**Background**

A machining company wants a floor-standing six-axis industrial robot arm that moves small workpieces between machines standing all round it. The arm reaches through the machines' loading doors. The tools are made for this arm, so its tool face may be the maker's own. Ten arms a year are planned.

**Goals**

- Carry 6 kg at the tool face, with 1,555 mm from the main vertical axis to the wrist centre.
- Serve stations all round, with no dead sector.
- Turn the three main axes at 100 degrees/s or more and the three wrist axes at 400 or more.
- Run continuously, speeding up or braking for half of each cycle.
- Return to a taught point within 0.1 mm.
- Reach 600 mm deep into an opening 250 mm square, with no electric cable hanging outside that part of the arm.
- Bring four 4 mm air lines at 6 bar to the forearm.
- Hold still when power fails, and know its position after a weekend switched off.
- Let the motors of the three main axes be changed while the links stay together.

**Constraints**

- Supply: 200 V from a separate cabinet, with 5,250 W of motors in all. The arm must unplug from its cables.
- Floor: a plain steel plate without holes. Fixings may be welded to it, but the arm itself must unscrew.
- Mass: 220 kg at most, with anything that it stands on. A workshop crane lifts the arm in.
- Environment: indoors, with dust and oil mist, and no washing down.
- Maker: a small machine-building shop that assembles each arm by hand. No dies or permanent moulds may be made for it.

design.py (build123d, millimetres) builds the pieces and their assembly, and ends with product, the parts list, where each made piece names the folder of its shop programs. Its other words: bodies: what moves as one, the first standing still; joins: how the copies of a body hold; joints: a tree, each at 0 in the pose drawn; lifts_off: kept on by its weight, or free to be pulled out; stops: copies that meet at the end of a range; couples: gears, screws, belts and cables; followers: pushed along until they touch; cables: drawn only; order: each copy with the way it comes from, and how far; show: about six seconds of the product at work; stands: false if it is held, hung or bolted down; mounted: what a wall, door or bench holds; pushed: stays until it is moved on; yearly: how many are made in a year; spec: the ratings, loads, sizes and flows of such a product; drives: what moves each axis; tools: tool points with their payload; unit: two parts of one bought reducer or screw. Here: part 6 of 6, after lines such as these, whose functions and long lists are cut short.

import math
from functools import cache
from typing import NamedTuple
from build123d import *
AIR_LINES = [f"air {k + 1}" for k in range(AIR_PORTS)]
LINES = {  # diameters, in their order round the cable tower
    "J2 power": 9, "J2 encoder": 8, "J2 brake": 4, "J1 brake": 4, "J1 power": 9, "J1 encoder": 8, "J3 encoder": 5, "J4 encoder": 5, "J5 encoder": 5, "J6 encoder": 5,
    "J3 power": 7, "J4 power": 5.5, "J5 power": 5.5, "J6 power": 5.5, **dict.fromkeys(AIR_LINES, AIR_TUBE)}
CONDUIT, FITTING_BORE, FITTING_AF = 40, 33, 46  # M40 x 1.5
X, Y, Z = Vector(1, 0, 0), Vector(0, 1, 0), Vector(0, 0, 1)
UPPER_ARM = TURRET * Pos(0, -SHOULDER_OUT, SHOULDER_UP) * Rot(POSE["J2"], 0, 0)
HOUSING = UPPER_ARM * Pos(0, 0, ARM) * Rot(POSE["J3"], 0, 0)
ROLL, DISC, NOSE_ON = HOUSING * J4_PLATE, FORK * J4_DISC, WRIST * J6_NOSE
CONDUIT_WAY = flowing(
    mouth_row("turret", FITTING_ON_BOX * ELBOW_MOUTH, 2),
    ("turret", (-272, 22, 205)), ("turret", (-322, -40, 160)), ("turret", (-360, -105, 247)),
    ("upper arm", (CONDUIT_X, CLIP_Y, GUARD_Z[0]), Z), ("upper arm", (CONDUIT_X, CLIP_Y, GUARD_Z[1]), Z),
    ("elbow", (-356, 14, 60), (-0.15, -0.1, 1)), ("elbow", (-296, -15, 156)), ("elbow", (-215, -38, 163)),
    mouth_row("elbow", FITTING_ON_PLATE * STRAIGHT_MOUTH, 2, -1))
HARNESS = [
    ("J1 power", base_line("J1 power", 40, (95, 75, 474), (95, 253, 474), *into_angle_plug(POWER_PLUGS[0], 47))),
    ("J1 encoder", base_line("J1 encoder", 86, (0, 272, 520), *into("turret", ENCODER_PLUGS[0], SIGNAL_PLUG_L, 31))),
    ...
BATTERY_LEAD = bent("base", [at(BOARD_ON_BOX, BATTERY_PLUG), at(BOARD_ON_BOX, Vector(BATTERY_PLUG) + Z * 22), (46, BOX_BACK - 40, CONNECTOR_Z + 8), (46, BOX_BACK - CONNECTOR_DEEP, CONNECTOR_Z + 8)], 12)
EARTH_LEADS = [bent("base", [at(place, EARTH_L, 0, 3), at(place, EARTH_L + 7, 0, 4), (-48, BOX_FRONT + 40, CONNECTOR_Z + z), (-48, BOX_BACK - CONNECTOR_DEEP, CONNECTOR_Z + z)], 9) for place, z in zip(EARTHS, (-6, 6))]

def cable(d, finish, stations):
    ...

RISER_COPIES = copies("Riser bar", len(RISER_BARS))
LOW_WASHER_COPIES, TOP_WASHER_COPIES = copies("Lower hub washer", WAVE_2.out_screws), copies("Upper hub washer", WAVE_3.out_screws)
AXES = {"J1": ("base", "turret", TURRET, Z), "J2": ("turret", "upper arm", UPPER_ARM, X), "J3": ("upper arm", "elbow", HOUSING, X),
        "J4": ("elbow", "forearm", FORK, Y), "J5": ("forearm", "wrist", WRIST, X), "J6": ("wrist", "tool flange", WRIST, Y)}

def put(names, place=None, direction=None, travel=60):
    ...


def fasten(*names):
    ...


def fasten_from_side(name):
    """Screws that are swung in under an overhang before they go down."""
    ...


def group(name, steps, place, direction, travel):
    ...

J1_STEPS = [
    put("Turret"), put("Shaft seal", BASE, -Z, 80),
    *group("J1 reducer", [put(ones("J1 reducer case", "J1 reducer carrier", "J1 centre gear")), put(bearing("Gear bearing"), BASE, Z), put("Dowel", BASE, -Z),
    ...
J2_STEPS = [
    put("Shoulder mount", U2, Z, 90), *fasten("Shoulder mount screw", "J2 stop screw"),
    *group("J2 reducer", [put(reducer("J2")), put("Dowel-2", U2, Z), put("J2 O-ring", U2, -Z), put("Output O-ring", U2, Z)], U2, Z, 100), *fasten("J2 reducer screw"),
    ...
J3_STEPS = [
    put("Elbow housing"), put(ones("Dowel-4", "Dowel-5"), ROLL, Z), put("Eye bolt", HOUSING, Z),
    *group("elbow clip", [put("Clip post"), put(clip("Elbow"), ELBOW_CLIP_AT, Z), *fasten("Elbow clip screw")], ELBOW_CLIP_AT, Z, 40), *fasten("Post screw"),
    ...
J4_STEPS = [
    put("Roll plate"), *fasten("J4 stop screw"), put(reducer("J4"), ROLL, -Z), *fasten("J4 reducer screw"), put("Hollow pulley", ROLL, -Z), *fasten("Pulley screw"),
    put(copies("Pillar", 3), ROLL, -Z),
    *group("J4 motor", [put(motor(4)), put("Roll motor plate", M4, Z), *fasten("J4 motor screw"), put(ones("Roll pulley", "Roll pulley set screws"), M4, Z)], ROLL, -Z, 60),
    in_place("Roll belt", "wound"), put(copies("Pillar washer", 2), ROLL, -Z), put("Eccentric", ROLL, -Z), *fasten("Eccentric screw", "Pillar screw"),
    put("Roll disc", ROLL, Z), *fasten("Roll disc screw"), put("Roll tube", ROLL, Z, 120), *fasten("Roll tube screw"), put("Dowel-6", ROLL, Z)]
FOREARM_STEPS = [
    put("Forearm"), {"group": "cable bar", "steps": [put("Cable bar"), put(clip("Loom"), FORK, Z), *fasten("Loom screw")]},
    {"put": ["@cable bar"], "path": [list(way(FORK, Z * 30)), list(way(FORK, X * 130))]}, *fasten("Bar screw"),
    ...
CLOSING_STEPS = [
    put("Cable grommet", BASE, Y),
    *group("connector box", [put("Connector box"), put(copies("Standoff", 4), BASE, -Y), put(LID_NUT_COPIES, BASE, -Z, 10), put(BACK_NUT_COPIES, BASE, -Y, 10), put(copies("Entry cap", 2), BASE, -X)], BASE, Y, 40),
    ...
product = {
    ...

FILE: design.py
    # The cabinet is left out. It feeds the heavy-duty connector: a 40 A module each for J1 and J2, three of 8 poles and 16 A for J3 to J6 and all six brakes, and one of 25 poles for the encoders.
    #   motor rails: six servo drives with breakers and overload cut-outs, 200 V three-phase; J1 and J2 12 A (36 A peak, 2.5 mm2), J3 4 A (12 A for a second, 1 mm2), J4 and J5 1.6 A and J6 1.1 A (5 A, 0.5 mm2), each by its power cable
    #   brake rail: 24 V, 3 A in all, by a relay for each brake; J1 and J2 by their own brake leads and plugs, J3 to J6 by a pair in each power cable
    #   encoder rail: 5 V, 0.15 A each, from each drive, with its serial pair and its battery pair in the encoder cable
    #   battery rail: 3.6 V, under 1 mA, from the battery board, where a diode guards each cell and 100 ohms hold a short to 36 mA, by the battery lead to the six encoder cables' battery pairs
    #   earth: from the connector by two earth leads to screws of their own in the base and the hood, and by a core of each power cable to that motor's frame and its link
    #   stop: the cabinet's two-channel stop button opens the drives' contactors and drops all brake relays
    #   junction plate: the power cables of J3 to J6 pass one of its plugs, set to coding N, and their encoder cables the other, set to coding X, so that neither enters the wrong socket
    #   air: four 4 mm tubes from the base's air port, by that of the junction plate, to the fittings on the forearm
    "cables": [cable(CONDUIT, "black plastic", CONDUIT_WAY), *(cable(LINES[name], "blue plastic" if name in AIR_LINES else "black rubber", stations) for name, stations in HARNESS),
               cable(3, "red plastic", BATTERY_LEAD), *(cable(3, "green plastic", lead) for lead in EARTH_LEADS)],
    "order": [*J1_STEPS, *J2_STEPS, *group("elbow", J3_STEPS, HOUSING, X, 100), put(TOP_WASHER_COPIES, UPPER_ARM, -X), *fasten("Upper hub screw"),
              *group("J4 drive", J4_STEPS, ROLL, Z, 200), *fasten("Roll plate screw"),
              *group("forearm", FOREARM_STEPS, ROLL, Z, 40), *fasten_from_side("Flange screw"), *CLOSING_STEPS],
    "show": [{"move": {"J1": -35, "J2": 50, "J3": -10, "J4": -4, "J5": 5}, "seconds": 1.4},
             {"move": {"J2": 62, "J3": -5, "J5": -12, "J6": 180}, "seconds": 0.8},
             {"move": {"J1": 45, "J2": 20, "J3": -30, "J4": 90, "J5": -80, "J6": -200}, "seconds": 1.8},
             {"move": {"J1": 60, "J2": 55, "J3": -15, "J4": -4, "J5": 5, "J6": -90}, "seconds": 1},
             {"move": dict.fromkeys(AXES, 0), "seconds": 1.4}],
    "stands": False,
    "mounted": RISER_COPIES,  # welded to the floor plate of the cell
    "spec": {"grams": 150000 + 29000,
             "volts": 200, "watts": 5250},
}
